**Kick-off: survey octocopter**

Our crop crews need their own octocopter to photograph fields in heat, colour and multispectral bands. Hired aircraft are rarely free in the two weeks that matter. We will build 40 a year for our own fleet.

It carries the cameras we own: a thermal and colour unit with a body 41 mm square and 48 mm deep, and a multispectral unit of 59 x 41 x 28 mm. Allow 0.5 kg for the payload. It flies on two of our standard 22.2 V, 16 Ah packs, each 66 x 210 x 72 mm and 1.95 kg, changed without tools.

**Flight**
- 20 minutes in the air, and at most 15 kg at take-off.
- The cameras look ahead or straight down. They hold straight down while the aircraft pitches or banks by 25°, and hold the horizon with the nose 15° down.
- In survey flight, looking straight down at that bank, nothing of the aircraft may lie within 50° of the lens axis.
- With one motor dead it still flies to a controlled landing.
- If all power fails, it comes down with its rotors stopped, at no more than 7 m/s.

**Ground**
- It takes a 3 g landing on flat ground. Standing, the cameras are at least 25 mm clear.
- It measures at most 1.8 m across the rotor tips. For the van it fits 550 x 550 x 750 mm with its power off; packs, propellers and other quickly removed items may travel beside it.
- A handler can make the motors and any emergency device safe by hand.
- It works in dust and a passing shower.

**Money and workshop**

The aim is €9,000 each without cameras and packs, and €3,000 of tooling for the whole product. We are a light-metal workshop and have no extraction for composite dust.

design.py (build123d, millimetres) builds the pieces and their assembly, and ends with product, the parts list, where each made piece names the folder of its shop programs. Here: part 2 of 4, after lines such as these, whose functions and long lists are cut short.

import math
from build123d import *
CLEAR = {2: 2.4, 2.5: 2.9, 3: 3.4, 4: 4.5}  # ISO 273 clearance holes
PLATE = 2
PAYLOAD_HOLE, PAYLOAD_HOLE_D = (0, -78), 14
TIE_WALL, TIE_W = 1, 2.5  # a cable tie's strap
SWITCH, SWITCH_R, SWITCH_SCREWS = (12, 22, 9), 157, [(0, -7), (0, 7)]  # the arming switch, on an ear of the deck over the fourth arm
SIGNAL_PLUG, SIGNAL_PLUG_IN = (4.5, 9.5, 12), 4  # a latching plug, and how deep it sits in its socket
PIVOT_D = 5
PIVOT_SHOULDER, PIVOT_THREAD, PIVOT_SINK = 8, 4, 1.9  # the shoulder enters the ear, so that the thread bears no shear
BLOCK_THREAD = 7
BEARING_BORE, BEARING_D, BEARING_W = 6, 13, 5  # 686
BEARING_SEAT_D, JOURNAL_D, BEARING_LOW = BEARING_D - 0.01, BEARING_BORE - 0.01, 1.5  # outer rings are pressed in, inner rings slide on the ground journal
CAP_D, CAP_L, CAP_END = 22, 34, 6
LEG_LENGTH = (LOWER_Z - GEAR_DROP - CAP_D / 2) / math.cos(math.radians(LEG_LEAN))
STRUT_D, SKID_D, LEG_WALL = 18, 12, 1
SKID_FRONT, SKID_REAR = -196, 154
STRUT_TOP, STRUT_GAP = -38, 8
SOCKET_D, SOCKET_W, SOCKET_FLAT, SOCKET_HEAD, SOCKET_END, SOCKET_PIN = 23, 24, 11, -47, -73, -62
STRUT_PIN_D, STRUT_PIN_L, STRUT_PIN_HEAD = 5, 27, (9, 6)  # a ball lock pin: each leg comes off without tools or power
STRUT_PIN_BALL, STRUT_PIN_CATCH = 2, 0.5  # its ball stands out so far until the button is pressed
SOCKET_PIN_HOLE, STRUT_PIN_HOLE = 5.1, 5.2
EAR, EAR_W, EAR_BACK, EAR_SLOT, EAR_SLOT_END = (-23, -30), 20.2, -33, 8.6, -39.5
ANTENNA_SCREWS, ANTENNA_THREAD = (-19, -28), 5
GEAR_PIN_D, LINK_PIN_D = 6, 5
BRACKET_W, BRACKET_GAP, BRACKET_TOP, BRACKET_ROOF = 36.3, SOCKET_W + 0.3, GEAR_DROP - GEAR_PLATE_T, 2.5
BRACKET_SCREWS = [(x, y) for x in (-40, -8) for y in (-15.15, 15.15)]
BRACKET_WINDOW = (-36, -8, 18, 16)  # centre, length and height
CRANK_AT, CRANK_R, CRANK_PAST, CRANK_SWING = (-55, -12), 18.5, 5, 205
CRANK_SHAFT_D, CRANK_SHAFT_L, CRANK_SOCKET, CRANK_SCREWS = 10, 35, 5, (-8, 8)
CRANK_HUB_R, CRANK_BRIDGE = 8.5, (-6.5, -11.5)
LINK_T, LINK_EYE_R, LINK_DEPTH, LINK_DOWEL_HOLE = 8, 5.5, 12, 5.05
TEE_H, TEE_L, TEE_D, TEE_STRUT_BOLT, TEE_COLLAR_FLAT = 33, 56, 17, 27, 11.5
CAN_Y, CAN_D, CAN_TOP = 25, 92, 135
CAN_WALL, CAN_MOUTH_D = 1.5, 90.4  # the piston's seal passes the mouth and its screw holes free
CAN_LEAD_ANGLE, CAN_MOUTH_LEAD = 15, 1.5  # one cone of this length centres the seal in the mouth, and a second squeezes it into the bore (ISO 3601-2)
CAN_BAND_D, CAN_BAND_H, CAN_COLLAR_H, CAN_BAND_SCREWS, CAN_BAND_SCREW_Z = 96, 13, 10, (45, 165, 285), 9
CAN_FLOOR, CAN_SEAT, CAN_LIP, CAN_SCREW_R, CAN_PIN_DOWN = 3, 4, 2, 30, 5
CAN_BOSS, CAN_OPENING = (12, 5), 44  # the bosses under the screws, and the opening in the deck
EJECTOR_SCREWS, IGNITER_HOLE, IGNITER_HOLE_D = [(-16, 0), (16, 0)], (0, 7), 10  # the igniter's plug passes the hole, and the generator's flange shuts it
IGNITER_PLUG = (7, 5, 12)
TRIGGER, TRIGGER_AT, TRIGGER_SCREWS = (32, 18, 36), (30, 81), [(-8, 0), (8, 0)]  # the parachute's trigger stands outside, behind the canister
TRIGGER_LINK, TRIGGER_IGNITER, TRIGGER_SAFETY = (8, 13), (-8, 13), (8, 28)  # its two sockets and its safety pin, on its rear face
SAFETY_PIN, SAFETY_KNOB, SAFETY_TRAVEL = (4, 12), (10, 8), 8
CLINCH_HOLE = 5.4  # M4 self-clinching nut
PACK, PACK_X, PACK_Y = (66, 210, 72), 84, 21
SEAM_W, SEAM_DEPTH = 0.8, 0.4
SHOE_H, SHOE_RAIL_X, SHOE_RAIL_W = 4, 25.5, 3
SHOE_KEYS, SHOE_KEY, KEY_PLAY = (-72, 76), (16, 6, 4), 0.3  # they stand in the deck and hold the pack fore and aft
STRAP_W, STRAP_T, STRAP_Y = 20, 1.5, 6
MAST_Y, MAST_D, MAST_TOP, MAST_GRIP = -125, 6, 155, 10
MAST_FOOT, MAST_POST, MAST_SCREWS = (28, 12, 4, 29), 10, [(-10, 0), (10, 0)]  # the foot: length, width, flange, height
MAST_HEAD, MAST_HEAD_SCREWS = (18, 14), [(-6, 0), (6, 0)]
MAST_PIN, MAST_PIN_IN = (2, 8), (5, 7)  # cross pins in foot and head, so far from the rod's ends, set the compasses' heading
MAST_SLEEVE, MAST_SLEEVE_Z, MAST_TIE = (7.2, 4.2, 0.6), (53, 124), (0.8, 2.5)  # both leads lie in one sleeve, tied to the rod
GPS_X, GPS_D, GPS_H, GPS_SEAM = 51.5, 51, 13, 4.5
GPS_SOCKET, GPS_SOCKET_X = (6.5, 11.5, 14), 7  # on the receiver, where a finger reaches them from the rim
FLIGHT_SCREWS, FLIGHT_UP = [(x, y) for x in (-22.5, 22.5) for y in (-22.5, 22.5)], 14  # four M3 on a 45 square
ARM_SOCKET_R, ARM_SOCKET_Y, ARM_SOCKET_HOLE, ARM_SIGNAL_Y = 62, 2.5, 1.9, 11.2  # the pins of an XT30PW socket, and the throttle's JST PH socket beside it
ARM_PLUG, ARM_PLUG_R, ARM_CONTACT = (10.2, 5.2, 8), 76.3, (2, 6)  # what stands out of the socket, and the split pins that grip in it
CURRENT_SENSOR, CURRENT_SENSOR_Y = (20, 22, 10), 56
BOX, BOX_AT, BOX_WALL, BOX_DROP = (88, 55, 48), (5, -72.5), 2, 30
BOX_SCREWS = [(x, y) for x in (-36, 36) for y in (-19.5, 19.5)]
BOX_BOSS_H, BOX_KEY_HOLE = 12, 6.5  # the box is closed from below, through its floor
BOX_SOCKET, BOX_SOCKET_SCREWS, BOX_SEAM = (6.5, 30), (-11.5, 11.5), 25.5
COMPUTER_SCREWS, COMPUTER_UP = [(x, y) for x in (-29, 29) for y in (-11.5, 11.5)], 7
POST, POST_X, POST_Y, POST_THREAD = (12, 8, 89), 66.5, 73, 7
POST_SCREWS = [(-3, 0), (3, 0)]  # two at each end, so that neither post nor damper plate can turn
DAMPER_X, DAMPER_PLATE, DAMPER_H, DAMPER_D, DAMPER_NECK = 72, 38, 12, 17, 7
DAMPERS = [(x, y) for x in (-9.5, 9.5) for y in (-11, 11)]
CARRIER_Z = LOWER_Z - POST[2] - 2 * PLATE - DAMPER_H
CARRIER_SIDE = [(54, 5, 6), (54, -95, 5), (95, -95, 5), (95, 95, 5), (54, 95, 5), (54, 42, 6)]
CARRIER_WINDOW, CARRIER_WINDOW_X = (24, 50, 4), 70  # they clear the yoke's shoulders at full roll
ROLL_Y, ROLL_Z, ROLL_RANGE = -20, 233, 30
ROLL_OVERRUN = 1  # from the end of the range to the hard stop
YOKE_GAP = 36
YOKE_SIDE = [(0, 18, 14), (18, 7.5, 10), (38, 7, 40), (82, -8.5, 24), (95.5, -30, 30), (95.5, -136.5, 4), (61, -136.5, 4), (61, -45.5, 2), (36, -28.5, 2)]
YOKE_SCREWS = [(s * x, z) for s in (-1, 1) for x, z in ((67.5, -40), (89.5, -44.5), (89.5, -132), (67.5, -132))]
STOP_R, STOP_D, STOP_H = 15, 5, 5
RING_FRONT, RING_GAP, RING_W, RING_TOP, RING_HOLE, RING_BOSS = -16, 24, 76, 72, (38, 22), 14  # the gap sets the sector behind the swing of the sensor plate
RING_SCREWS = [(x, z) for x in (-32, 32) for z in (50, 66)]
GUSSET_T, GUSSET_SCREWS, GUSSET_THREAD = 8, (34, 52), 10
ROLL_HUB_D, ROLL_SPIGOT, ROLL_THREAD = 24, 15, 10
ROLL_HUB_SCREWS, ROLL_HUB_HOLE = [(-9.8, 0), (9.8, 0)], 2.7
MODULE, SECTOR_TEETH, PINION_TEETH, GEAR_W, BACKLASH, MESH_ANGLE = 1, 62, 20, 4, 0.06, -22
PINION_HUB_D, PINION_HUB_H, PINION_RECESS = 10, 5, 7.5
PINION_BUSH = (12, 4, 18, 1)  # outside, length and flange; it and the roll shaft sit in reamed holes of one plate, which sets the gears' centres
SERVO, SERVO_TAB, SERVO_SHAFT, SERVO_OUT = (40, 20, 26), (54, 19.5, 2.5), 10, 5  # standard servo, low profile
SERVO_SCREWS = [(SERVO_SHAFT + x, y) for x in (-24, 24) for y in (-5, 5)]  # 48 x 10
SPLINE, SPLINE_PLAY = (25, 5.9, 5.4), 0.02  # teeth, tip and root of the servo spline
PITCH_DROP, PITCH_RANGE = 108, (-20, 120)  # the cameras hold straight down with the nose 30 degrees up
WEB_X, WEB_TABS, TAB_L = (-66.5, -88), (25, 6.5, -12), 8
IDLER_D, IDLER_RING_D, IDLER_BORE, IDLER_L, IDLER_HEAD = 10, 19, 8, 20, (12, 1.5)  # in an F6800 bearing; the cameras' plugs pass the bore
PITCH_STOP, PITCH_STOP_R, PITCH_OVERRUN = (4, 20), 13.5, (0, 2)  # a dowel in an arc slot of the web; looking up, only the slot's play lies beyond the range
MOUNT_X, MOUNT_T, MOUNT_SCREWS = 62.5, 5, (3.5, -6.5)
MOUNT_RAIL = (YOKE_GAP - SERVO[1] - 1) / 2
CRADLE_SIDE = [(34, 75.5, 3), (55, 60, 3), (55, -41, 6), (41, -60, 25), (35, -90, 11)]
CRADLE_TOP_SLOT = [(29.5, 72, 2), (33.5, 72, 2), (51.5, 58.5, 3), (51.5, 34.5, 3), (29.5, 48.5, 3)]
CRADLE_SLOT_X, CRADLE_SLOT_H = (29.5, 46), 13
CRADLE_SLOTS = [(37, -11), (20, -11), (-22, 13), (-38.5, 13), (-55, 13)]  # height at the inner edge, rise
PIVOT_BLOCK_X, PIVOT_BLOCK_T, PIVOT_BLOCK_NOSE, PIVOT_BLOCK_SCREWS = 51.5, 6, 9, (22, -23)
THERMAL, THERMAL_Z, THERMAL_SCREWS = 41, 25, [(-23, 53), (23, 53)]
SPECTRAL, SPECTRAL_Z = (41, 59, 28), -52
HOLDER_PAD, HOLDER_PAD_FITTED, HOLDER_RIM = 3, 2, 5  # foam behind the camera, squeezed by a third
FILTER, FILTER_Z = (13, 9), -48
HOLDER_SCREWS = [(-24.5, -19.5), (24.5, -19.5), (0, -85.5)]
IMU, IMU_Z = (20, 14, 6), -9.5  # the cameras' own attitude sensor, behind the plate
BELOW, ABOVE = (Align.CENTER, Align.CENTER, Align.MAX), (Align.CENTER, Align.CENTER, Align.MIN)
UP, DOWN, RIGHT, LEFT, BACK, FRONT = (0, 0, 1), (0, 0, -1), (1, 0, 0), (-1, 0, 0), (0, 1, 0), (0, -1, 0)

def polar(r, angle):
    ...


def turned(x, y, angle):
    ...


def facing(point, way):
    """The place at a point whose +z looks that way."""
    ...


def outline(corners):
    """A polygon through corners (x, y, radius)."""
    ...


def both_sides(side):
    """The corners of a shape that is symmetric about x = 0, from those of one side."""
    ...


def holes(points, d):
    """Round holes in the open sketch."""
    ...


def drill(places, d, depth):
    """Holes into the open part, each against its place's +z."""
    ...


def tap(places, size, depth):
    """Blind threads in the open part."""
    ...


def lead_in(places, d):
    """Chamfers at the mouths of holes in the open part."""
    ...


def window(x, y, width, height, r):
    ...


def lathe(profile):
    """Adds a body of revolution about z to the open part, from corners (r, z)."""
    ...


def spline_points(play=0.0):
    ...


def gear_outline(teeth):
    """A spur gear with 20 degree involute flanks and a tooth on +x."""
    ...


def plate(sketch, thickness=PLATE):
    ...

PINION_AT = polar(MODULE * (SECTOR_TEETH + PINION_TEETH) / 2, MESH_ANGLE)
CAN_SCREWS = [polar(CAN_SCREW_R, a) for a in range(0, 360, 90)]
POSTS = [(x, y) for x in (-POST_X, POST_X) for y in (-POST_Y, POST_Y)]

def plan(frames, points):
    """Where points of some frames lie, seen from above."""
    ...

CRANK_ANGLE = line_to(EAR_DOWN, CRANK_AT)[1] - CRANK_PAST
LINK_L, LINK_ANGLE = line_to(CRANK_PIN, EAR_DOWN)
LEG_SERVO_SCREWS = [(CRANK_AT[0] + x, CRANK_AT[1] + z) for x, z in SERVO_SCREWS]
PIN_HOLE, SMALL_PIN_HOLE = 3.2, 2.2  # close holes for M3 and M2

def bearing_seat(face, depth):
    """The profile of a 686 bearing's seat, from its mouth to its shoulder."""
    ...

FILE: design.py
def bracket_side():
    (back, low), (front, high) = (LEG_SERVO_SCREWS[0][0] - 5, LEG_SERVO_SCREWS[0][1] - 5), (LEG_SERVO_SCREWS[-1][0] + 4, LEG_SERVO_SCREWS[-1][1] + 5)
    roof = BRACKET_SCREWS[0][0] - 6
    return outline([(roof, BRACKET_TOP, 0), (roof - 4, high, 6.2), (back, high, 4), (back, low, 4), (front, low, 4), (-4, -8, 6.2), (8, -8, 7), (8, 3, 3), (-1, BRACKET_TOP, 0)])


def bracket_window():
    return window(*BRACKET_WINDOW, 4.2)


def make_leg_bracket():
    """A fork for leg and crank. Both cheeks are tapped for the servo, so that it serves on either side."""
    half = BRACKET_W / 2
    with BuildPart() as part:
        extrude(Plane.XZ * bracket_side(), half, both=True)
        extrude(Plane.XZ * bracket_window(), half, both=True, mode=Mode.SUBTRACT)
        with Locations((0, 0, BRACKET_TOP - BRACKET_ROOF)):
            Box(5 * BRACKET_W, BRACKET_GAP, BRACKET_W, align=BELOW, mode=Mode.SUBTRACT)
        for (x, z), d in (((0, 0), GEAR_PIN_D), (CRANK_AT, CRANK_SHAFT_D)):
            drill([facing((x, half, z), BACK)], d, BRACKET_W)
            lead_in([facing((x, s * half, z), (0, s, 0)) for s in (-1, 1)], d)
        drill([facing((x, half, z), BACK) for x, z in LEG_SERVO_SCREWS], 3, BRACKET_W)
        tap([Pos(x, y, BRACKET_TOP) for x, y in BRACKET_SCREWS], 3, BLOCK_THREAD)
    return part.part


def crank_side():
    hub, eye, end = CRANK_HUB_R, LINK_EYE_R, CRANK_R + LINK_EYE_R
    return outline([(-hub, hub, 4), (-hub, CRANK_BRIDGE[1], 3), (hub - 2, CRANK_BRIDGE[1], 1), (hub, -eye, 3.1), (end, -eye, eye - 0.5), (end, eye, eye - 0.5), (hub - 3, hub, 3)])


def make_leg_crank():
    """A fork round the link, bridged on the side that the link never passes."""
    half = SOCKET_W / 2
    with BuildPart() as part:
        extrude(Plane.XZ * crank_side(), half, both=True)
        with Locations((0, 0, CRANK_BRIDGE[0])):
            Box(4 * CRANK_R, EAR_SLOT, 2 * CRANK_R, align=ABOVE, mode=Mode.SUBTRACT)
        for x, d in ((0, CRANK_SHAFT_D), (CRANK_R, LINK_PIN_D)):
            drill([facing((x, half, 0), BACK)], d, SOCKET_W)
            lead_in([facing((x, s * half, 0), (0, s, 0)) for s in (-1, 1)], d)
        drill([Pos(0, y, CRANK_HUB_R) for y in CRANK_SCREWS], PIN_HOLE, CRANK_HUB_R)
    return part.part


def crank_shaft_profile():
    r, end = CRANK_SHAFT_D / 2 - 0.02, CRANK_SHAFT_L / 2
    return [(r - 0.5, end), (r, end - 0.5), (r, 0.5 - end), (r - 0.5, -end)]


def make_crank_shaft():
    """The servo's spline plugs into its end."""
    end = CRANK_SHAFT_L / 2
    with BuildPart() as part:
        lathe([(0, end), *crank_shaft_profile(), (0, -end)])
        drill([facing((0, 0, -end), DOWN)], SPLINE[2], CRANK_SOCKET + 1.5)
        with BuildSketch(Plane.XY.offset(-end)):
            Polygon(*spline_points(SPLINE_PLAY), align=None)
        extrude(amount=CRANK_SOCKET, mode=Mode.SUBTRACT)
        drill([facing((0, CRANK_SHAFT_D / 2, z), BACK) for z in CRANK_SCREWS], 3, CRANK_SHAFT_D)
    return part.part


def link_side():
    """From the crank's pin to the ear's. It bows round the crank's shaft, and its flat there is the down stop."""
    x, z = polar(CRANK_R, CRANK_ANGLE + 180 - LINK_ANGLE)
    stop, eye = z - CRANK_SHAFT_D / 2 + 0.02, LINK_EYE_R
    low, end = stop - LINK_DEPTH, LINK_L + eye
    return outline([(-eye, eye, 5), (-eye, -4, 8), (x - 11, low, 10), (x + 11, low, 20), (end, -4, 5), (end, eye, 5), (LINK_L - 6, eye, 10), (x + 8, stop, 8), (x - 7, stop, 3), (eye - 1, eye, 4)])


def make_leg_link():
    with BuildSketch() as sketch:
        add(link_side())
        holes([(0, 0)], LINK_DOWEL_HOLE)
        holes([(LINK_L, 0)], LINK_PIN_D)
    return plate(sketch.sketch, LINK_T)


def socket_side():
    half = SOCKET_W / 2
    return outline([(-7, 7, 6.5), (-7, EAR[1] + 6, 4.2), (-28, EAR[1] + 6, 5), (EAR_BACK, -38, 4), (EAR_BACK, SOCKET_HEAD, 0), (half, SOCKET_HEAD, 0), (half, -32, 6), (7, -20, 10), (7, 7, 6.5)])


def socket_section():
    with BuildSketch() as sketch:
        Circle(SOCKET_D / 2)
        Rectangle(2 * SOCKET_FLAT, SOCKET_W, mode=Mode.INTERSECT)
    return sketch.sketch.face()


def make_leg_socket():
    half = SOCKET_W / 2
    with BuildPart() as part:
        extrude(Plane.XZ * socket_side(), half, both=True)
        with Locations(*[(-half, s * (half + EAR_W / 2) / 2, 0) for s in (-1, 1)]):
            Box(SOCKET_W, half - EAR_W / 2, -4 * SOCKET_HEAD, align=(Align.MAX, Align.CENTER, Align.CENTER), mode=Mode.SUBTRACT)
        extrude(Plane.YZ.offset(-half) * socket_fork(), SOCKET_W, dir=LEFT, mode=Mode.SUBTRACT)
        extrude(Pos(0, 0, SOCKET_END) * socket_section(), SOCKET_HEAD - SOCKET_END, dir=UP)
        drill([facing((0, 0, SOCKET_END), DOWN)], STRUT_D + 0.1, STRUT_TOP - SOCKET_END)
        lead_in([facing((0, 0, SOCKET_END), DOWN)], STRUT_D + 0.1)
        drill([facing((0, half, 0), BACK)], GEAR_PIN_D, SOCKET_W)
        drill([facing((EAR[0], half, EAR[1]), BACK)], LINK_PIN_D, SOCKET_W)
        drill([facing((half, 0, SOCKET_PIN), RIGHT)], SOCKET_PIN_HOLE, SOCKET_W)
        tap([facing((x, 0, SOCKET_HEAD), DOWN) for x in ANTENNA_SCREWS], 2.5, ANTENNA_THREAD)
    return part.part


def socket_fork():
    """The slot in the ear for the link."""
    return outline(both_sides([(EAR_SLOT / 2, 0, 0), (EAR_SLOT / 2, EAR_SLOT_END, 3.1)]))


STRUT_END = STRUT_GAP - LEG_LENGTH
STRUT_HOLES = [(SOCKET_PIN, STRUT_PIN_HOLE), (TEE_STRUT_BOLT - LEG_LENGTH, PIN_HOLE)]


def make_leg_strut():
    with BuildPart() as part:
        add(Pos(0, 0, STRUT_END) * ring(STRUT_D, STRUT_D - 2 * LEG_WALL, STRUT_TOP - STRUT_END))
        for z, d in STRUT_HOLES:
            drill([facing((STRUT_D / 2, 0, z), RIGHT)], d, STRUT_D)
    return part.part


def make_skid():
    with BuildPart() as part:
        add(facing((0, SKID_FRONT, 0), BACK) * ring(SKID_D, SKID_D - 2 * LEG_WALL, SKID_REAR - SKID_FRONT))
    return part.part


def make_skid_tee():
    with BuildPart() as part:
        lathe([(0, 0), (8, 0), (11, STRUT_GAP), (12, TEE_H - 12), (13, TEE_H - 11), (13, TEE_H - 1), (12, TEE_H), (0, TEE_H)])
        Cylinder(TEE_D / 2, TEE_L, rotation=(90, 0, 0))
        extrude(Plane.YZ * outline(both_sides([(11, 20, 0), (TEE_L / 2 - 3, 6, 0)])), 2, both=True)
        drill([Pos(0, 0, TEE_H)], STRUT_D + 0.3, TEE_H - STRUT_GAP)
        drill([facing((0, TEE_L / 2, 0), BACK)], SKID_D + 0.3, TEE_L)
        drill([facing((TEE_COLLAR_FLAT, 0, TEE_STRUT_BOLT), RIGHT)], CLEAR[3], 2 * TEE_COLLAR_FLAT)
        drill([facing((s * TEE_COLLAR_FLAT, 0, TEE_STRUT_BOLT), (-s, 0, 0)) for s in (-1, 1)], 11, 3)
    return part.part


def make_skid_cap():
    with BuildPart() as part:
        Cylinder(CAP_D / 2, CAP_L, align=BELOW)
        fillet(part.edges().filter_by(GeomType.CIRCLE).sort_by(Axis.Z)[-1], 5)
        for z in (-14, -21, -28):
            add(Pos(0, 0, z) * ring(CAP_D + 2, CAP_D - 2, 1.5), mode=Mode.SUBTRACT)
        drill([facing((0, 0, -CAP_L), DOWN)], 0.97 * SKID_D, CAP_L - CAP_END)
    return part.part


def make_radio_antenna():
    with BuildPart() as part:
        with Locations((-33, 0, 0)):
            Box(36, 12, 1, align=BELOW)
        with Locations((-48, 0, 0)):
            Cylinder(2, 3, align=ABOVE)
        drill([Pos(x, 0, 0) for x in ANTENNA_SCREWS], CLEAR[2.5], 1)
    return part.part


# Deck load

CAN_BORE = CAN_D - 2 * CAN_WALL
CAN_H = CAN_TOP - CAN_LIP - CAN_SEAT
CAN_SLOPE = math.tan(math.radians(CAN_LEAD_ANGLE))
CAN_CONE = (CAN_MOUTH_D - CAN_BORE) / 2 / CAN_SLOPE
CAN_PINS = (0, 120, 240)
PISTON_Z, PISTON_H, PISTON_FLOOR, LID_SKIRT = 28, 60, 2, 10
PISTON_SEAL = (84, 3)  # a greased O-ring: bore and section
PISTON_GROOVE = (84.2, 2, 6)  # squeezes it by a fifth: floor diameter, from and to
LID_R, LID_NOTCH = CAN_MOUTH_D / 2 - 0.4, (39, 5)  # the bridle's two legs leave by notches
INSERT_HOLE, INSERT_L = {2: 3, 3: 4}, 4  # heat-set inserts


def round_can(angles, r, z):
    """Places round the canister that look outward."""
    return [facing((*polar(r, a), z), (*polar(1, a), 0)) for a in angles]


def make_canister_base():
    band, seat, spigot = CAN_BAND_D / 2, CAN_D / 2 + 0.2, CAN_BORE / 2 - 0.3
    with BuildPart() as part:
        lathe([(0, 0), (band, 0), (band, CAN_BAND_H), (seat, CAN_BAND_H), (seat, CAN_SEAT), (spigot, CAN_SEAT), (spigot, PISTON_Z - 0.6), (spigot - 0.6, PISTON_Z), (spigot - 2.5, PISTON_Z),
               (spigot - 2.5, CAN_FLOOR), (0, CAN_FLOOR)])
        with Locations(*CAN_SCREWS):
            Cylinder(CAN_BOSS[0] / 2, CAN_BOSS[1], align=ABOVE)
        with Locations(*round_can(CAN_BAND_SCREWS, spigot - 1, CAN_BAND_SCREW_Z)):
            Cylinder(3.5, 8, align=BELOW)
        drill([Pos(x, y, CAN_BOSS[1]) for x, y in CAN_SCREWS], CLEAR[4], CAN_BOSS[1])
        drill([Pos(x, y, CAN_FLOOR) for x, y in EJECTOR_SCREWS], CLEAR[3], CAN_FLOOR)
        drill([Pos(*IGNITER_HOLE, CAN_FLOOR)], IGNITER_HOLE_D, CAN_FLOOR)
        drill(round_can(CAN_BAND_SCREWS, band, CAN_BAND_SCREW_Z), CLEAR[2], band - CAN_D / 2)
        drill(round_can(CAN_BAND_SCREWS, spigot, CAN_BAND_SCREW_Z), 1.7, 7.5)
    return part.part


CAN_HOLES = [(CAN_PINS, CAN_TOP - CAN_PIN_DOWN - CAN_SEAT), (CAN_BAND_SCREWS, CAN_BAND_SCREW_Z - CAN_SEAT)]


def canister_mouth():
    """From the tube's upper end: a lead-in, the relief that the lid's skirt sits in, and the cone that squeezes the piston's seal. Tumbling rounds their edges."""
    r, relief = CAN_MOUTH_D / 2, CAN_H + CAN_LIP - LID_SKIRT
    return [(r + CAN_MOUTH_LEAD * CAN_SLOPE, CAN_H), (r, CAN_H - CAN_MOUTH_LEAD), (r, relief), (CAN_BORE / 2, relief - CAN_CONE)]


def canister_foot():
    """From the tube's lower end: the same cone, which leads it over the base's spigot."""
    return [(CAN_MOUTH_D / 2, 0), (CAN_BORE / 2, CAN_CONE)]


def make_canister_tube():
    with BuildPart() as part:
        lathe([(CAN_D / 2, 0), (CAN_D / 2, CAN_H), *canister_mouth(), *canister_foot()[::-1]])
        for angles, z in CAN_HOLES:
            drill(round_can(angles, CAN_D / 2, z), CLEAR[2], 3)
    return part.part


def make_canister_collar():
    """Its round lip covers the tube's cut edge, where the bridle runs, and lets the piston's seal pass free."""
    band, seat, mouth = CAN_BAND_D / 2, CAN_D / 2 + 0.15, CAN_MOUTH_D / 2 + 0.1
    with BuildPart() as part:
        revolve(Plane.XZ * outline([(seat, -CAN_COLLAR_H, 0), (band, -CAN_COLLAR_H, 0), (band, 0, 1.2), (mouth, 0, 1.2), (mouth, -CAN_LIP, 0), (seat, -CAN_LIP, 0)]), Axis.Z)
        drill(round_can(CAN_PINS, band, -CAN_PIN_DOWN), CLEAR[2], 3)
    return part.part


def make_canister_piston():
    """A closed cup with a long skirt, which the canopy lies in."""
    r, (groove, low, high) = CAN_BORE / 2 - 0.3, PISTON_GROOVE
    with BuildPart() as part:
        lathe([(0, 0), (r - 0.5, 0), (r, 0.5), (r, low), (groove / 2, low), (groove / 2, high), (r, high), (r, PISTON_H - 0.5), (r - 0.5, PISTON_H), (r - 1.5, PISTON_H), (r - 1.5, high + 4),
               (groove / 2 - 2, high + 1), (groove / 2 - 2, PISTON_FLOOR), (0, PISTON_FLOOR)])
    return part.part


def make_canister_lid():
    r, rim, (notch_r, notch_w) = LID_R, CAN_BAND_D / 2 - 0.5, LID_NOTCH
    with BuildPart() as part:
        lathe([(0, 2), (rim - 0.5, 2), (rim, 1.5), (rim, 0), (r, 0), (r, 0.6 - LID_SKIRT), (r - 0.6, -LID_SKIRT), (r - INSERT_L, -LID_SKIRT), (r - INSERT_L, 0), (0, 0)])
        drill(round_can(CAN_PINS, CAN_D / 2, -CAN_PIN_DOWN), INSERT_HOLE[2], 7)
        with BuildSketch():
            with Locations((0, -notch_r - 10), (0, notch_r + 10)):
                SlotOverall(20, notch_w, rotation=90)
        extrude(amount=LID_SKIRT, both=True, mode=Mode.SUBTRACT)
    return part.part


def make_pack_shoe():
    """Bonded under a pack. Its rails stand between the heads of the deck's screws, and its keys in the deck."""
    width, length, (key_l, key_w, key_depth) = PACK[0] - 4, PACK[1] - 4, SHOE_KEY
    with BuildPart() as part:
        with BuildSketch(Plane.XY.offset(SHOE_H / 2)):
            RectangleRounded(width, length, 3)
            with Locations((0, -52), (0, 12)):
                RectangleRounded(width - 24, 54, 6, mode=Mode.SUBTRACT)
        extrude(amount=SHOE_H / 2)
        with Locations((-SHOE_RAIL_X, 0, 0), (SHOE_RAIL_X, 0, 0)):
            Box(SHOE_RAIL_W, length - 6, SHOE_H / 2, align=ABOVE)
        with BuildSketch(Plane.XY.offset(-key_depth)):
            with Locations(*[(0, y - PACK_Y) for y in SHOE_KEYS]):
                SlotOverall(key_l, key_w)
        extrude(amount=key_depth + SHOE_H / 2)
        chamfer(part.edges().group_by(Axis.Z)[0], 1)
    return part.part


def make_pack():
    with BuildPart() as part:
        Box(*PACK, align=ABOVE)
        fillet(part.edges(), 2)
        with BuildSketch(Plane.YZ):  # the seam between the halves of its case
            with Locations((0, PACK[2] / 2)):
                Rectangle(PACK[1] + 2, PACK[2] + 2)
                RectangleRounded(PACK[1] - 2 * SEAM_DEPTH, PACK[2] - 2 * SEAM_DEPTH, 2 - SEAM_DEPTH, mode=Mode.SUBTRACT)
        extrude(amount=SEAM_W / 2, both=True, mode=Mode.SUBTRACT)
    return part.part


def make_pack_strap():
    height = PLATE + SHOE_H + PACK[2]
    with BuildPart() as part:
        with BuildSketch(Plane.XZ):
            with Locations((0, height / 2)):
                RectangleRounded(PACK[0] + 2 * STRAP_T, height + 2 * STRAP_T, 2 + STRAP_T)
                RectangleRounded(PACK[0], height, 2, mode=Mode.SUBTRACT)
        extrude(amount=STRAP_W / 2, both=True)
    return part.part


def mast_foot_side():
    length, _, flange, height = MAST_FOOT
    return outline(both_sides([(MAST_POST / 2, height, 0), (MAST_POST / 2, flange, 2.1), (length / 2, flange, 0), (length / 2, 0, 0)]))


MAST_FROM = MAST_FOOT[3] - MAST_GRIP
MAST_L = MAST_TOP - MAST_HEAD[1] + MAST_GRIP - MAST_FROM
MAST_PINS = (MAST_FROM + MAST_PIN_IN[0], MAST_FROM + MAST_L - MAST_PIN_IN[1])


def make_mast_foot():
    _, width, flange, height = MAST_FOOT
    with BuildPart() as part:
        extrude(Plane.XZ * mast_foot_side(), width / 2, both=True)
        drill([Pos(0, 0, height)], MAST_D + 0.1, MAST_GRIP)
        lead_in([Pos(0, 0, height)], MAST_D + 0.1)
        drill([facing((MAST_POST / 2, 0, MAST_PINS[0]), RIGHT)], MAST_PIN[0], MAST_POST)
        drill([Pos(x, y, flange) for x, y in MAST_SCREWS], CLEAR[3], flange)
    return part.part


def make_mast_rod():
    with BuildPart() as part:
        Cylinder(MAST_D / 2, MAST_L, align=ABOVE)
        drill([facing((MAST_D / 2, 0, z - MAST_FROM), RIGHT) for z in MAST_PINS], MAST_PIN[0], MAST_D)
    return part.part


MAST_LEADS_Y = -(MAST_D + MAST_SLEEVE[1]) / 2


def make_mast_sleeve():
    width, depth, wall = MAST_SLEEVE
    with BuildSketch() as sketch:
        with Locations((0, MAST_LEADS_Y)):
            SlotOverall(width, depth)
            SlotOverall(width - 2 * wall, depth - 2 * wall, mode=Mode.SUBTRACT)
    return plate(sketch.sketch, MAST_SLEEVE_Z[1] - MAST_SLEEVE_Z[0])


def make_mast_tie():
    """Drawn tight round rod and sleeve."""
    (width, depth, _), (wall, height) = MAST_SLEEVE, MAST_TIE
    with BuildPart() as part:
        with BuildSketch():
            for grown, mode in ((wall, Mode.ADD), (0, Mode.SUBTRACT)):
                r, half, low = MAST_D / 2 + grown, width / 2 + grown, MAST_LEADS_Y - depth / 2 - grown
                add(outline(both_sides([(r - 0.3, r, r - 0.1), (half + 0.25, low, depth / 2 + grown)])), mode=mode)
        extrude(amount=height)
        with Locations((width / 2 + 0.3, -2, -0.75)):
            Box(3.5, 4.5, 4, align=(Align.MIN, Align.CENTER, Align.MIN))
    return part.part


def mast_head_profile():
    d, height = MAST_HEAD
    return [(4.5, -height), (4.5, -9), (d / 2, -4), (d / 2, 0)]


def make_mast_head():
    with BuildPart() as part:
        lathe([(0, -MAST_HEAD[1]), *mast_head_profile(), (0, 0)])
        drill([facing((0, 0, -MAST_HEAD[1]), DOWN)], MAST_D + 0.1, MAST_GRIP)
        lead_in([facing((0, 0, -MAST_HEAD[1]), DOWN)], MAST_D + 0.1)
        drill([facing((MAST_HEAD[0] / 2, 0, MAST_PINS[1] - MAST_TOP), RIGHT)], MAST_PIN[0], MAST_HEAD[0])
        drill([Pos(x, y, 0) for x, y in MAST_HEAD_SCREWS], 2.5, MAST_HEAD[1])
    return part.part


def make_antenna_plate():
    with BuildSketch() as sketch:
        SlotCenterToCenter(2 * GPS_X, 38)
        holes(MAST_HEAD_SCREWS, CLEAR[2.5])
    return plate(sketch.sketch)


def make_satellite_antenna():
    with BuildPart() as part:
        revolve(Plane.XZ * outline([(0, 0, 0), (GPS_D / 2, 0, 4), (GPS_D / 2, GPS_H - 3, 5), (GPS_D / 5, GPS_H, 20), (0, GPS_H, 0)]), Axis.Z)
        add(Pos(0, 0, GPS_SEAM) * ring(GPS_D + 2, GPS_D - 2 * SEAM_DEPTH, SEAM_W), mode=Mode.SUBTRACT)
        with Locations((0, -GPS_D / 2, 4)):
            Cylinder(2.5, 6, rotation=(90, 0, 0))
    return part.part


# Payload


def box_plan(inset):
    x, y, corner = BOX[0] / 2 - inset, BOX[1] / 2 - inset, 6 - 0.6 * inset
    return outline(both_sides([(x - corner, y, 1), (x, y - corner, 1), (x, corner - y, 1), (x - corner, -y, 1)]))


def make_computer_box():
    height, front = BOX[2], -BOX[1] / 2
    with BuildPart() as part:
        extrude(box_plan(0), height, dir=UP)
        extrude(Pos(0, 0, BOX_WALL) * box_plan(BOX_WALL), height, dir=UP, mode=Mode.SUBTRACT)
        with BuildSketch(Plane.XY.offset(BOX_SEAM)):
            add(box_plan(-1))
            add(box_plan(SEAM_DEPTH), mode=Mode.SUBTRACT)
        extrude(amount=SEAM_W, mode=Mode.SUBTRACT)
        with Locations(*[(x, y, height) for x, y in BOX_SCREWS]):
            Cylinder(5.5, BOX_BOSS_H, align=BELOW)
        with Locations(*COMPUTER_SCREWS):
            Cylinder(3, COMPUTER_UP, align=ABOVE)
        drill([Pos(x, y, height) for x, y in BOX_SCREWS], CLEAR[3], BOX_BOSS_H)
        drill([Pos(x, y, BOX_WALL) for x, y in BOX_SCREWS], BOX_KEY_HOLE, BOX_WALL)
        drill([Pos(x, y, COMPUTER_UP) for x, y in COMPUTER_SCREWS], 1.7, 5.5)
        with BuildSketch(Plane.XZ.offset(-front)):
            with Locations(BOX_SOCKET):
                SlotOverall(14, 6)
                with Locations(*[(x, 0) for x in BOX_SOCKET_SCREWS]):
                    Circle(CLEAR[2.5] / 2)
        extrude(amount=-BOX_WALL, mode=Mode.SUBTRACT)
        drill([facing((-BOX_AT[0] - 10, -front, 24), BACK)], 10, BOX_WALL)  # way to the gimbal
        drill([facing((-BOX[0] / 2, 0, 30), LEFT)], 6, BOX_WALL)
        with Locations(*[(x, 0, 0) for x in range(-18, 19, 6)]):  # air inlet
            Box(2, 24, BOX_WALL, align=ABOVE, mode=Mode.SUBTRACT)
    return part.part


def make_box_lid():
    with BuildSketch() as sketch:
        with Locations((-5, 7.5)):
            RectangleRounded(BOX[0] + 10, BOX[1] + 15, 6)
        holes(BOX_SCREWS, CLEAR[3])
        holes([(x, -17) for x in range(-24, 25, 8)], 4)
        holes([(PAYLOAD_HOLE[0] - BOX_AT[0], PAYLOAD_HOLE[1] - BOX_AT[1])], PAYLOAD_HOLE_D)
    return plate(sketch.sketch)


def make_panel_socket():
    with BuildPart() as part:
        with BuildSketch():
            SlotOverall(30, 8)
        extrude(amount=-8)
        with BuildSketch():
            SlotOverall(13.4, 5.4)
            SlotOverall(9, 3.2, mode=Mode.SUBTRACT)
        extrude(amount=BOX_WALL)
        drill([Pos(x, 0, 0) for x in BOX_SOCKET_SCREWS], 2.5, 8)
    return part.part


POST_EYE = (41, 3)  # height and diameter of the cross hole
POST_FOOT = [(POST_X - DAMPER_X + x, y) for x, y in POST_SCREWS]


def make_hanger_post():
    with BuildPart() as part:
        Box(*POST, align=ABOVE)
        tap([facing((x, y, z), way) for x, y in POST_SCREWS for z, way in ((POST[2], UP), (0, DOWN))], 3, POST_THREAD)
        drill([facing((0, POST[1] / 2, POST_EYE[0]), BACK)], POST_EYE[1], POST[1])
    return part.part


def make_damper_plate():
    with BuildSketch() as sketch:
        RectangleRounded(DAMPER_PLATE, DAMPER_PLATE, 7)
        holes(DAMPERS, DAMPER_NECK)
        holes(POST_FOOT, CLEAR[3])
    return plate(sketch.sketch)


def make_damper():
    neck, flange, top = DAMPER_NECK / 2, 5.5, DAMPER_H
    side = [(2, -PLATE - 1.5, 0), (flange, -PLATE - 1.5, 0.8), (flange, -PLATE, 0), (neck, -PLATE, 0), (neck, 0, 0), (DAMPER_D / 2, 0, 4.5)]
    with BuildPart() as part:
        revolve(Plane.XZ * outline([*side, *((r, top - z, f) for r, z, f in side[::-1])]), Axis.Z)
    return part.part


DAMPER_PLATES = [Rot(0, 0, turn) * Pos(DAMPER_X, y, 0) for turn in (180, 0) for y in (-POST_Y, POST_Y)]


def make_gimbal_carrier():
    with BuildSketch() as sketch:
        add(outline(both_sides(CARRIER_SIDE)))
        holes(plan(DAMPER_PLATES, DAMPERS), DAMPER_NECK)
        holes([(x, ROLL_Y + y) for x, _ in RING_SCREWS[::2] for y in GUSSET_SCREWS], CLEAR[3])
        with Locations(*POSTS):  # a key reaches the posts' screws, and the gimbal comes off with its dampers
            SlotOverall(13, 7, mode=Mode.SUBTRACT)
        with Locations((0, 23.5)):  # a lightening window
            SlotOverall(44, 20, mode=Mode.SUBTRACT)
        with Locations((-CARRIER_WINDOW_X, ROLL_Y), (CARRIER_WINDOW_X, ROLL_Y)):
            RectangleRounded(*CARRIER_WINDOW, mode=Mode.SUBTRACT)
    return plate(sketch.sketch)


# Gimbal

RING_BACK = RING_FRONT + 2 * PLATE + RING_GAP

GUSSET_LOW = CARRIER_Z + PLATE - ROLL_Z


def gusset_side():
    end = GUSSET_SCREWS[1] + 8
    return outline([(RING_BACK, GUSSET_LOW, 0), (end, GUSSET_LOW, 0), (end, GUSSET_LOW + 13, 3), (RING_BACK + 16, RING_TOP, 3), (RING_BACK, RING_TOP, 0)])


def make_gimbal_gusset():
    """Holds the ring plates on the carrier."""
    with BuildPart() as part:
        extrude(Plane.YZ * gusset_side(), GUSSET_T / 2, both=True)
        tap([facing((0, RING_BACK, z), FRONT) for _, z in RING_SCREWS[:2]], 3, GUSSET_THREAD)
        tap([facing((0, y, GUSSET_LOW), DOWN) for y in GUSSET_SCREWS], 3, BLOCK_THREAD)
    return part.part


def make_ring_plate():
    notch = ROLL_RANGE + ROLL_OVERRUN + math.degrees(math.asin(STOP_D / 2 / STOP_R))
    with BuildSketch() as sketch:
        add(outline(both_sides([(RING_W / 2, RING_TOP, 4), (RING_W / 2, 17, 20), (RING_BOSS - 2, 5, 0)])))
        Circle(RING_BOSS + 1.5)
        with BuildSketch(mode=Mode.SUBTRACT):  # the notch that stops the roll
            Polygon((0, 0), polar(2 * RING_BOSS, -90 - notch), polar(2 * RING_BOSS, -90 + notch), align=None)
            Circle(STOP_R - STOP_D / 2 - 0.5, mode=Mode.SUBTRACT)
        holes([(0, RING_HOLE[0])], 2 * RING_HOLE[1])
        holes([(0, 0)], SECTOR_BORE)
        holes(RING_SCREWS, CLEAR[3])
        holes(ROLL_HUB_SCREWS, ROLL_HUB_HOLE)
    return plate(sketch.sketch)


ROLL_HUB_L = RING_GAP + 2 * PLATE + GEAR_W


def roll_hub_profile():
    r = ROLL_SPIGOT / 2
    return [(r, 0), (r, PLATE), (ROLL_HUB_D / 2, PLATE), (ROLL_HUB_D / 2, PLATE + RING_GAP), (r, PLATE + RING_GAP), (r, ROLL_HUB_L)]


def make_roll_hub():
    with BuildPart() as part:
        lathe([*roll_hub_profile(), *bearing_seat(ROLL_HUB_L, -BEARING_W), *bearing_seat(0, BEARING_W)[::-1]])
        tap([facing((x, y, z), way) for x, y in ROLL_HUB_SCREWS for z, way in ((PLATE, DOWN), (PLATE + RING_GAP, UP))], 2.5, BLOCK_THREAD)
    return part.part


COLLAR_D, ROLL_END_PLAY, ROLL_SHAFT_L = 8, 0.15, YOKE_GAP + PLATE


def roll_shaft_profile():
    collar, r = RING_FRONT + YOKE_GAP / 2 - ROLL_END_PLAY, JOURNAL_D / 2
    return [(COLLAR_D / 2, 0), (COLLAR_D / 2, collar), (r, collar), (r, ROLL_SHAFT_L - 0.3), (r - 0.3, ROLL_SHAFT_L)]


def make_roll_shaft():
    with BuildPart() as part:
        lathe([(0, 0), *roll_shaft_profile(), (0, ROLL_SHAFT_L)])
        tap([Pos(0, 0, ROLL_SHAFT_L), facing((0, 0, 0), DOWN)], 4, ROLL_THREAD)
    return part.part


SECTOR_SCREWS, SECTOR_BORE = [turned(x, y, -MESH_ANGLE) for x, y in ROLL_HUB_SCREWS], ROLL_SPIGOT + 0.05


def sector_blank():
    """The sector before its teeth are cut, its middle on +x."""
    with BuildSketch() as sketch:
        Polygon((0, 0), *(polar(60, a) for a in (-ROLL_RANGE - 7.5, 0, ROLL_RANGE + 7.5)), align=None)
        Circle(MODULE * (SECTOR_TEETH / 2 + 1), mode=Mode.INTERSECT)
        Circle(RING_BOSS)
        holes([(0, 0)], SECTOR_BORE)
        holes(SECTOR_SCREWS, ROLL_HUB_HOLE)
    return sketch.sketch


def make_roll_sector():
    with BuildSketch() as sketch:
        add(gear_outline(SECTOR_TEETH))
        add(sector_blank(), mode=Mode.INTERSECT)
    return plate(sketch.sketch, GEAR_W)


def pinion_hub_profile():
    r, top = PINION_HUB_D / 2 - 0.02, GEAR_W + PINION_HUB_H
    return [(r - 0.5, top), (r, top - 0.5), (r, GEAR_W)]


def make_roll_pinion():
    top = GEAR_W + PINION_HUB_H
    with BuildPart() as part:
        extrude(gear_outline(PINION_TEETH), GEAR_W, dir=UP)
        lathe([(0, top), *pinion_hub_profile(), (0, GEAR_W)])
        drill([Pos(0, 0, top)], PINION_RECESS, PINION_HUB_H)
        with BuildSketch():
            Polygon(*spline_points(SPLINE_PLAY), align=None)
        extrude(amount=GEAR_W, mode=Mode.SUBTRACT)
    return part.part


ROLL_SERVO_SCREWS = [(PINION_AT[0] + x, PINION_AT[1] + y) for x, y in SERVO_SCREWS]
PITCH_MOUNT_SCREWS = [(MOUNT_X + MOUNT_T / 2, z - PITCH_DROP) for z in MOUNT_SCREWS]


def yoke_sketch(screws):
    with BuildSketch() as sketch:
        add(outline(both_sides(YOKE_SIDE)))
        holes(YOKE_SCREWS + PITCH_MOUNT_SCREWS + screws, CLEAR[3])
        with Locations(*[(x, z - PITCH_DROP) for x in WEB_X for z in WEB_TABS]):
            Rectangle(PLATE + 0.3, TAB_L + 0.3, mode=Mode.SUBTRACT)
    return sketch.sketch


def make_yoke_front_plate():
    with BuildSketch() as sketch:
        add(yoke_sketch([(0, -STOP_R), *ROLL_SERVO_SCREWS]))
        holes([(0, 0)], CLEAR[4])
    return plate(sketch.sketch)


YOKE_SEATS = [((0, 0), BEARING_BORE), (PINION_AT, PINION_BUSH[0])]


def make_yoke_rear_plate():
    with BuildPart() as part:
        extrude(yoke_sketch([]), PLATE, dir=UP)
        for at, d in YOKE_SEATS:
            drill([Pos(*at, PLATE)], d, PLATE)
            lead_in([Pos(*at, PLATE)], d)
    return part.part


IDLER_SEAT_D = IDLER_RING_D - 0.01


def web_sketch():
    start, end = 180 + PITCH_RANGE[0] - PITCH_OVERRUN[0], 180 + PITCH_RANGE[1] + PITCH_OVERRUN[1]
    with BuildSketch() as sketch:
        with Locations((0, WEB_TABS[1])):
            Rectangle(YOKE_GAP, WEB_TABS[0] - WEB_TABS[2] + TAB_L + 6)
        with Locations(*[(0, z) for z in WEB_TABS]):
            Rectangle(YOKE_GAP + 2 * PLATE, TAB_L)
        holes([(0, 20)], BEARING_D)
        with BuildLine(mode=Mode.PRIVATE) as arc:
            CenterArc((0, 0), PITCH_STOP_R, start, end - start)
        SlotArc(arc.edge(), PITCH_STOP[0] + 0.6, mode=Mode.SUBTRACT)
    return sketch.sketch


def make_yoke_web():
    with BuildPart() as part:
        extrude(web_sketch(), PLATE, dir=UP)
        drill([Pos(0, 0, PLATE)], IDLER_SEAT_D, PLATE)
        lead_in([facing((0, 0, 0), DOWN)], IDLER_SEAT_D)
    return part.part


def make_servo_mount():
    """The pitch servo's frame between the yoke plates."""
    with BuildPart() as part:
        with BuildSketch():
            with Locations((SERVO_SHAFT, 0)):
                Rectangle(SERVO_TAB[0] + 4, YOKE_GAP)
                RectangleRounded(SERVO[0] + 1, SERVO[1] + 1, 1.6, mode=Mode.SUBTRACT)
            holes(SERVO_SCREWS, 3)
        extrude(amount=MOUNT_T)
        drill([facing((x, s * YOKE_GAP / 2, MOUNT_T / 2), (0, s, 0)) for x in MOUNT_SCREWS for s in (-1, 1)], 3, MOUNT_RAIL)
    return part.part


def pivot_block_side():
    top, low, front = PIVOT_BLOCK_SCREWS[0] + 4, PIVOT_BLOCK_SCREWS[1] - 4, -YOKE_GAP / 2
    return outline([(front, top, 0), (front + 11, top, 2), (PIVOT_BLOCK_NOSE, 4, 5), (PIVOT_BLOCK_NOSE, -4, 5), (front + 11, low, 2), (front, low, 0)])


def pivot_block(bore):
    with BuildPart() as part:
        with BuildSketch():
            add(pivot_block_side())
            add(bore, mode=Mode.SUBTRACT)
        extrude(amount=PIVOT_BLOCK_T)
        tap([facing((-YOKE_GAP / 2, y, PIVOT_BLOCK_T / 2), LEFT) for y in PIVOT_BLOCK_SCREWS], 3, BLOCK_THREAD)
    return part.part


def make_drive_block():
    return pivot_block(outline([(x, y, 0) for x, y in spline_points(SPLINE_PLAY)]))


def make_idler_block():
    with BuildPart() as part:
        add(pivot_block(Face(Wire.make_circle(IDLER_D / 2))))
        drill([facing((PIVOT_BLOCK_NOSE, 0, PIVOT_BLOCK_T / 2), RIGHT)], 3, PIVOT_BLOCK_NOSE)
        drill([Pos(-PITCH_STOP_R, 0, PIVOT_BLOCK_T)], PITCH_STOP[0], PIVOT_BLOCK_T)
    return part.part


def idler_profile():
    r, (head, height) = IDLER_D / 2 - 0.01, IDLER_HEAD
    return [(head / 2, -height), (head / 2, 0), (r, 0), (r, IDLER_L - 0.3), (r - 0.3, IDLER_L)]


def make_idler_shaft():
    with BuildPart() as part:
        lathe([(IDLER_BORE / 2, -IDLER_HEAD[1]), *idler_profile(), (IDLER_BORE / 2, IDLER_L)])
        lead_in([Pos(0, 0, IDLER_L), facing((0, 0, -IDLER_HEAD[1]), DOWN)], IDLER_BORE)
    return part.part


def make_sensor_plate():
    (inner, outer), half = CRADLE_SLOT_X, CRADLE_SLOT_H / 2
    slots = [CRADLE_TOP_SLOT] + [[(inner, z + half, 3), (outer, z + rise + half, 3), (outer, z + rise - half, 3), (inner, z - half, 3)] for z, rise in CRADLE_SLOTS]
    corner = [(6, 11), (13, 11), (13, 4.5), (11, 4.5), (11, 9), (6, 9)]
    with BuildSketch() as sketch:
        add(outline(both_sides(CRADLE_SIDE)))
        for side in (-1, 1):
            for slot in slots:
                add(outline([(side * x, z, r) for x, z, r in slot]), mode=Mode.SUBTRACT)
            for way in (-1, 1):
                add(outline([(side * x, FILTER_Z + way * z, 0) for x, z in corner]), mode=Mode.SUBTRACT)
            holes([(side * PIVOT_BLOCK_X, z) for z in PIVOT_BLOCK_SCREWS], CLEAR[3])
            holes([(side * 24, -75.5)], 2.5)
        with Locations((0, THERMAL_Z)):
            RectangleRounded(THERMAL + 0.6, THERMAL + 0.6, 2, mode=Mode.SUBTRACT)
        with Locations((0, FILTER_Z)):
            RectangleRounded(FILTER[0] + 0.6, FILTER[1] + 0.6, 1.5, mode=Mode.SUBTRACT)
        holes(THERMAL_SCREWS + HOLDER_SCREWS, CLEAR[3])
        holes([(0, IMU_Z)], CLEAR[2])
    return plate(sketch.sketch)


def make_sensor_holder():
    """A cage that draws the multispectral camera against the back of the sensor plate."""
    width, height, depth = *SPECTRAL[:2], SPECTRAL[2] + HOLDER_PAD_FITTED
    with BuildPart() as part:
        with BuildSketch():
            with Locations((0, SPECTRAL_Z)):
                RectangleRounded(width + 4.6, height + 4.6, 4)
        extrude(amount=-depth - 2)
        with Locations(*HOLDER_SCREWS):
            Cylinder(4.2, 10, align=BELOW)
        with BuildSketch():
            with Locations((0, SPECTRAL_Z)):
                RectangleRounded(width + 0.6, height + 0.6, 2)
        extrude(amount=-depth, mode=Mode.SUBTRACT)
        with BuildSketch():
            with Locations((0, SPECTRAL_Z)):
                RectangleRounded(width - 2 * HOLDER_RIM, height - 2 * HOLDER_RIM, 4)
        extrude(amount=-depth - 2, mode=Mode.SUBTRACT)
        drill([Pos(x, y, 0) for x, y in HOLDER_SCREWS], INSERT_HOLE[3], INSERT_L)
        drill([Pos(x, y, 0) for x, y in HOLDER_SCREWS], CLEAR[3], 7)
    return part.part


def make_holder_pad():
    width, height, _ = SPECTRAL
    with BuildSketch() as sketch:
        RectangleRounded(width, height, 2)
        RectangleRounded(width - 2 * HOLDER_RIM, height - 2 * HOLDER_RIM, 4, mode=Mode.SUBTRACT)
    return plate(sketch.sketch, HOLDER_PAD)


CAMERA_FLANGE, CAMERA_FRONT, LENS_Z, EYE_Z, CAMERA_CASE_SCREW = 7, 13, 22, 58, (17, 8)


def make_thermal_camera():
    with BuildPart() as part:
        with BuildSketch(Plane.XY.offset(CAMERA_FRONT)):
            with Locations((0, THERMAL_Z)):
                RectangleRounded(THERMAL, THERMAL, 2.5)
        extrude(amount=-48)
        chamfer(part.edges().group_by(Axis.Z)[-1], 1.5)
        extrude(outline(both_sides([(14, 72, 2), (26.5, 62, 2), (26.5, 48, 2), (20, 42, 0)])), CAMERA_FLANGE, dir=UP)
        with Locations((0, LENS_Z, CAMERA_FRONT)):
            Cylinder(16, 2, align=ABOVE)
        with Locations((0, EYE_Z, CAMERA_FLANGE)):
            Cylinder(9, 3, align=ABOVE)
        drill([Pos(0, EYE_Z, CAMERA_FLANGE + 3)], 12, 2)
        drill([Pos(x, y, CAMERA_FLANGE) for x, y in THERMAL_SCREWS], CLEAR[3], CAMERA_FLANGE)
    return part.part


def lens(d, height):
    with BuildPart() as part:
        revolve(Plane.XZ * outline([(0, 0, 0), (d / 2, 0, 0), (d / 2, height - 1, 0), (d / 5, height, d / 2), (0, height, 0)]), Axis.Z)
    return part.part


# Bought parts, drawn to their outer sizes


def ring(outer, inner, height):
    with BuildPart() as part:
        Cylinder(outer / 2, height, align=ABOVE)
        if inner:
            Cylinder(inner / 2, height, align=ABOVE, mode=Mode.SUBTRACT)
    return part.part


def unit(length, width, height, corner=2, screws=(), d=0):
    with BuildSketch() as sketch:
        RectangleRounded(length, width, corner)
        if screws:
            holes(screws, d)
    return plate(sketch.sketch, height)


def hex_socket(top, across, depth):
    with BuildSketch() as sketch:
        RegularPolygon(across / 2, 6, major_radius=False)
    extrude(Pos(0, 0, top) * sketch.sketch, depth, dir=DOWN, mode=Mode.SUBTRACT)


def button_screw(size, length):
    """ISO 7380."""
    d, k, key = {2.5: (4.7, 1.4, 1.5), 3: (5.7, 1.65, 2), 4: (7.6, 2.2, 2.5)}[size]
    with BuildPart() as part:
        lathe([(0, -length), (size / 2, -length), (size / 2, 0), (d / 2, 0), (d / 2, 0.25 * k), (0.4 * d, 0.7 * k), (0.24 * d, k), (0, k)])
        hex_socket(k, key, 0.6 * k)
    return part.part


def cap_screw(size, length):
    """ISO 4762."""
    d, key = {2.5: (4.5, 2), 3: (5.5, 2.5)}[size]
    with BuildPart() as part:
        lathe([(0, -length), (size / 2, -length), (size / 2, 0), (d / 2, 0), (d / 2, size), (0, size)])
        hex_socket(size, key, size / 2)
    return part.part


def pan_screw(size, length):
    with BuildPart() as part:
        lathe([(0, -length), (size / 2, -length), (size / 2, 0), (0.9 * size, 0), (0.9 * size, 0.4 * size), (0.6 * size, 0.7 * size), (0, 0.7 * size)])
    return part.part


def set_screw(size, length):
    """ISO 4026."""
    with BuildPart() as part:
        Cylinder(size / 2, length, align=BELOW)
        hex_socket(0, {2: 0.9, 3: 1.5}[size], 0.4 * size)
    return part.part


def make_pivot_screw():
    r = PIVOT_D / 2 - 0.02
    with BuildPart() as part:
        lathe([(0, -PIVOT_THREAD), (2, -PIVOT_THREAD), (2, 0), (r, 0), (r, PIVOT_SHOULDER), (4.25, PIVOT_SHOULDER), (4.25, PIVOT_SHOULDER + 2), (3.6, PIVOT_SHOULDER + 2.6), (0, PIVOT_SHOULDER + 2.6)])
        hex_socket(PIVOT_SHOULDER + 2.6, 2.5, 2)
    return part.part


def dowel(d, length):
    """ISO 2338 m6."""
    with BuildPart() as part:
        Cylinder(d / 2, length, align=ABOVE)
        chamfer(part.edges().filter_by(GeomType.CIRCLE), d / 10)
    return part.part


def hexagon(length, across=5.5, size=3):
    """A nut or standoff, tapped right through."""
    with BuildSketch() as sketch:
        RegularPolygon(across / 2, 6, major_radius=False)
        holes([(0, 0)], size)
    return plate(sketch.sketch, length)


def lock_nut():
    """ISO 10511 M3."""
    with BuildPart() as part:
        add(hexagon(2.4))
        add(ring(5.2, 3, 4))
    return part.part


BALL_AT = (0, STRUT_PIN_D / 2 + STRUT_PIN_CATCH - STRUT_PIN_BALL / 2, -2 * SOCKET_FLAT - 0.85)  # just behind the socket's far flat


def make_strut_pin():
    r, (head, height) = STRUT_PIN_D / 2 - 0.02, STRUT_PIN_HEAD
    with BuildPart() as part:
        lathe([(0, -STRUT_PIN_L), (r - 0.6, -STRUT_PIN_L), (r, 0.6 - STRUT_PIN_L), (r, 0), (head / 2 - 1, 0), (head / 2 - 1, height - 2.5), (head / 2, height - 1.5), (head / 2, height),
               (2, height), (2, height + 1.5), (0, height + 1.5)])
        drill([facing((0, STRUT_PIN_D / 2, BALL_AT[2]), BACK)], STRUT_PIN_BALL + 0.04, STRUT_PIN_BALL)
    return part.part


def make_strut_pin_ball():
    with BuildPart() as part:
        Sphere(STRUT_PIN_BALL / 2)
    return part.part


E_CLIPS = {GEAR_PIN_D: (5, 11, 0.7, 4.1), LINK_PIN_D: (4, 9, 0.7, 3.3)}  # DIN 6799: groove, outside, thickness, mouth


def clevis_pin(d, length, grip):
    groove, _, thick, _ = E_CLIPS[d]
    r, end = d / 2 - 0.02, -grip - 0.1 - thick - 0.05
    with BuildPart() as part:
        lathe([(0, 1.5), (0.8 * d, 1.5), (0.8 * d, 0), (r, 0), (r, -grip - 0.1), (groove / 2, -grip - 0.1), (groove / 2, end), (r, end), (r, 0.5 - length), (r - 0.5, -length), (0, -length)])
    return part.part


def open_ring(bore, outside, thick, mouth):
    with BuildSketch() as sketch:
        Circle(outside / 2)
        Circle(bore / 2, mode=Mode.SUBTRACT)
        Rectangle(outside, mouth, align=(Align.MIN, Align.CENTER), mode=Mode.SUBTRACT)
    return plate(sketch.sketch, thick)


def insert(size):
    with BuildPart() as part:
        add(Pos(0, 0, -INSERT_L) * ring(INSERT_HOLE[size], size, INSERT_L))
    return part.part


def make_clinch_nut():
    with BuildPart() as part:
        add(ring(7.9, 4, 2))
        add(Pos(0, 0, -0.9) * ring(CLINCH_HOLE, 4, 0.9))
    return part.part


EYE_BOLT_UP = 11  # from the collar's face to the middle of the eye


def make_eye_bolt():
    with BuildPart() as part:
        lathe([(0, -10), (2, -10), (2, 0), (5, 0), (5, 2), (3, 4), (0, 4)])
        with Locations((0, 0, EYE_BOLT_UP)):
            Torus(7.5, 2, rotation=(0, 90, 0))
    return part.part


def cable_tie(bundle):
    """Drawn tight round leads of that diameter."""
    with BuildPart() as part:
        add(ring(bundle + 2, bundle, 2.5))
        with Locations((bundle / 2 + 0.2, 0, 0)):
            Box(3.5, 4.5, 4, align=(Align.MIN, Align.CENTER, Align.MIN))
    return part.part


def plate_tie(width, height):
    """Drawn tight over leads that lie on a plate, through a hole on each side of them; its head is below."""
    with BuildPart() as part:
        with BuildSketch(Plane.XZ):
            for grown, mode in ((TIE_WALL, Mode.ADD), (0, Mode.SUBTRACT)):
                add(outline(both_sides([(width / 2 + grown, height + grown, height / 2 + grown), (width / 2 + grown, -PLATE - grown, grown)])), mode=mode)
        extrude(amount=TIE_W / 2, both=True)
        with Locations((0, 0, -PLATE)):
            Box(4, 4.5, 3.5, align=BELOW)
    return part.part


def plug_sockets(places, plug):
    """Sockets in the open part, each for a plug of that size."""
    with Locations(*places):
        Box(plug[0] + 0.1, plug[1] + 0.1, SIGNAL_PLUG_IN, align=BELOW, mode=Mode.SUBTRACT)


def make_arming_switch():
    length, width, height = SWITCH
    with BuildPart() as part:
        add(unit(*SWITCH))
        with Locations((0, width / 2, height / 2)):  # its slider
            Box(3, 5, 3)
        plug_sockets([Pos(0, 0, height)], SIGNAL_PLUG)
        drill([facing((x, y, 0), DOWN) for x, y in SWITCH_SCREWS], 2.5, 5)
    return part.part


def make_antenna_socket():
    with BuildPart() as part:
        add(unit(*GPS_SOCKET, 1))
        plug_sockets([Pos(0, 0, GPS_SOCKET[2])], SIGNAL_PLUG)
    return part.part


def on_trigger(x, z):
    """A place on the trigger's rear face that looks aft, its x upright."""
    return Plane((x, TRIGGER[1] / 2, z), x_dir=UP, z_dir=BACK).location


def make_parachute_trigger():
    pin_d, pin_l = SAFETY_PIN
    with BuildPart() as part:
        Box(*TRIGGER, align=ABOVE)
        fillet(part.edges().filter_by_position(Axis.Z, 1, TRIGGER[2]), 3)
        plug_sockets([on_trigger(*TRIGGER_LINK)], SIGNAL_PLUG)
        plug_sockets([on_trigger(*TRIGGER_IGNITER)], IGNITER_PLUG)
        drill([on_trigger(*TRIGGER_SAFETY)], pin_d + 0.04, pin_l)
        drill([on_trigger(*TRIGGER_SAFETY) * Pos(0, 0, SAFETY_TRAVEL + 2 - pin_l)], pin_d + 2.2, SAFETY_TRAVEL + 2.1)
        drill([facing((x, y, 0), DOWN) for x, y in TRIGGER_SCREWS], 3, BLOCK_THREAD)
    return part.part


def make_safety_pin():
    """Pushed in, it shorts the igniter and switches the trigger off; pulled out to its detent, it arms it. A collar keeps it in the case."""
    (d, length), (knob_d, knob_h) = SAFETY_PIN, SAFETY_KNOB
    with BuildPart() as part:
        lathe([(0, -length), (d / 2 + 1, -length), (d / 2 + 1, 2 - length), (d / 2, 2 - length), (d / 2, 0), (d / 2 + 1, 0), (d / 2 + 1, knob_h - 4), (knob_d / 2, knob_h - 2), (knob_d / 2, knob_h), (0, knob_h)])
    return part.part


def make_flight_damper():
    with BuildPart() as part:
        Cylinder(3.5, FLIGHT_UP, align=ABOVE)
        drill([Pos(0, 0, FLIGHT_UP), facing((0, 0, 0), DOWN)], 3, 5.5)
    return part.part


def make_parachute_ejector():
    with BuildPart() as part:
        add(unit(44, 28, 10))
        Cylinder(11, 22, align=ABOVE)
        with Locations(IGNITER_HOLE):  # the gland of its lead
            Cylinder(IGNITER_HOLE_D / 2 - 0.3, CAN_FLOOR - 1, align=BELOW)
        drill([facing((x, y, 0), DOWN) for x, y in EJECTOR_SCREWS], 3, BLOCK_THREAD)
    return part.part


RACEWAY, RACEWAY_W, RACE_PLAY = (8.24, 7.6), 1.2, 0.03


def bearing_rings():
    """686: the outer ring and the inner."""
    low, high = (BEARING_W - RACEWAY_W) / 2, (BEARING_W + RACEWAY_W) / 2

    def track(play):
        r, groove = (d / 2 + play for d in RACEWAY)
        return [(r, 0), (r, low + play), (groove, low + play), (groove, high - play), (r, high - play), (r, BEARING_W)]

    with BuildPart() as outer:
        lathe([(BEARING_D / 2, BEARING_W), (BEARING_D / 2, 0), *track(RACE_PLAY)])
    with BuildPart() as inner:
        lathe([(BEARING_BORE / 2, BEARING_W), (BEARING_BORE / 2, 0), *track(0)])
    return outer.part, inner.part


def flanged(outside, bore, length, flange_d, flange_t):
    with BuildPart() as part:
        add(ring(outside, bore, length))
        add(ring(flange_d, bore, flange_t))
    return part.part


def make_piston_seal():
    with BuildPart() as part:
        Torus(sum(PISTON_SEAL) / 2, PISTON_SEAL[1] / 2)
    return part.part


ARM_CONTACTS = [(s * ARM_SOCKET_Y, 0) for s in (-1, 1)]


def make_arm_socket():
    length = ARM_PLUG_R - ARM_SOCKET_R
    with BuildPart() as part:
        add(unit(*ARM_PLUG[:2], length, 1))
        drill([Pos(x, y, length) for x, y in ARM_CONTACTS], ARM_CONTACT[0], ARM_CONTACT[1] + 0.5)
    return part.part


def make_arm_plug():
    with BuildPart() as part:
        add(unit(*ARM_PLUG, 1))
        with Locations(*ARM_CONTACTS):
            Cylinder(ARM_CONTACT[0] / 2 + 0.01, ARM_CONTACT[1], align=BELOW)
    return part.part


def make_current_sensor():
    """Both plus leads pass its window."""
    width, height, depth = CURRENT_SENSOR
    with BuildPart() as part:
        Box(width, depth, height, align=ABOVE)
        drill([facing((0, depth / 2, height - width / 2), BACK)], 12, depth)
    return part.part


def make_camera_imu():
    with BuildPart() as part:
        add(unit(*IMU))
        drill([Pos(0, 0, IMU[2])], 2, 4.5)
    return part.part


def grommet(hole, wall, lips, rubber=1):
    """Sits 3 % over size in a wall from z = 0 up, with a lip below, or on both sides."""
    bore = hole - 2 * rubber
    with BuildPart() as part:
        add(ring(1.03 * hole, bore, wall))
        for z in (-1, wall)[:lips]:
            add(Pos(0, 0, z) * ring(hole + 3, bore, 1))
    return part.part


def flanged_screw(length):
    """ISO 7380-2 M3."""
    with BuildPart() as part:
        add(button_screw(3, length))
        add(ring(6.9, 3, 0.6))
    return part.part
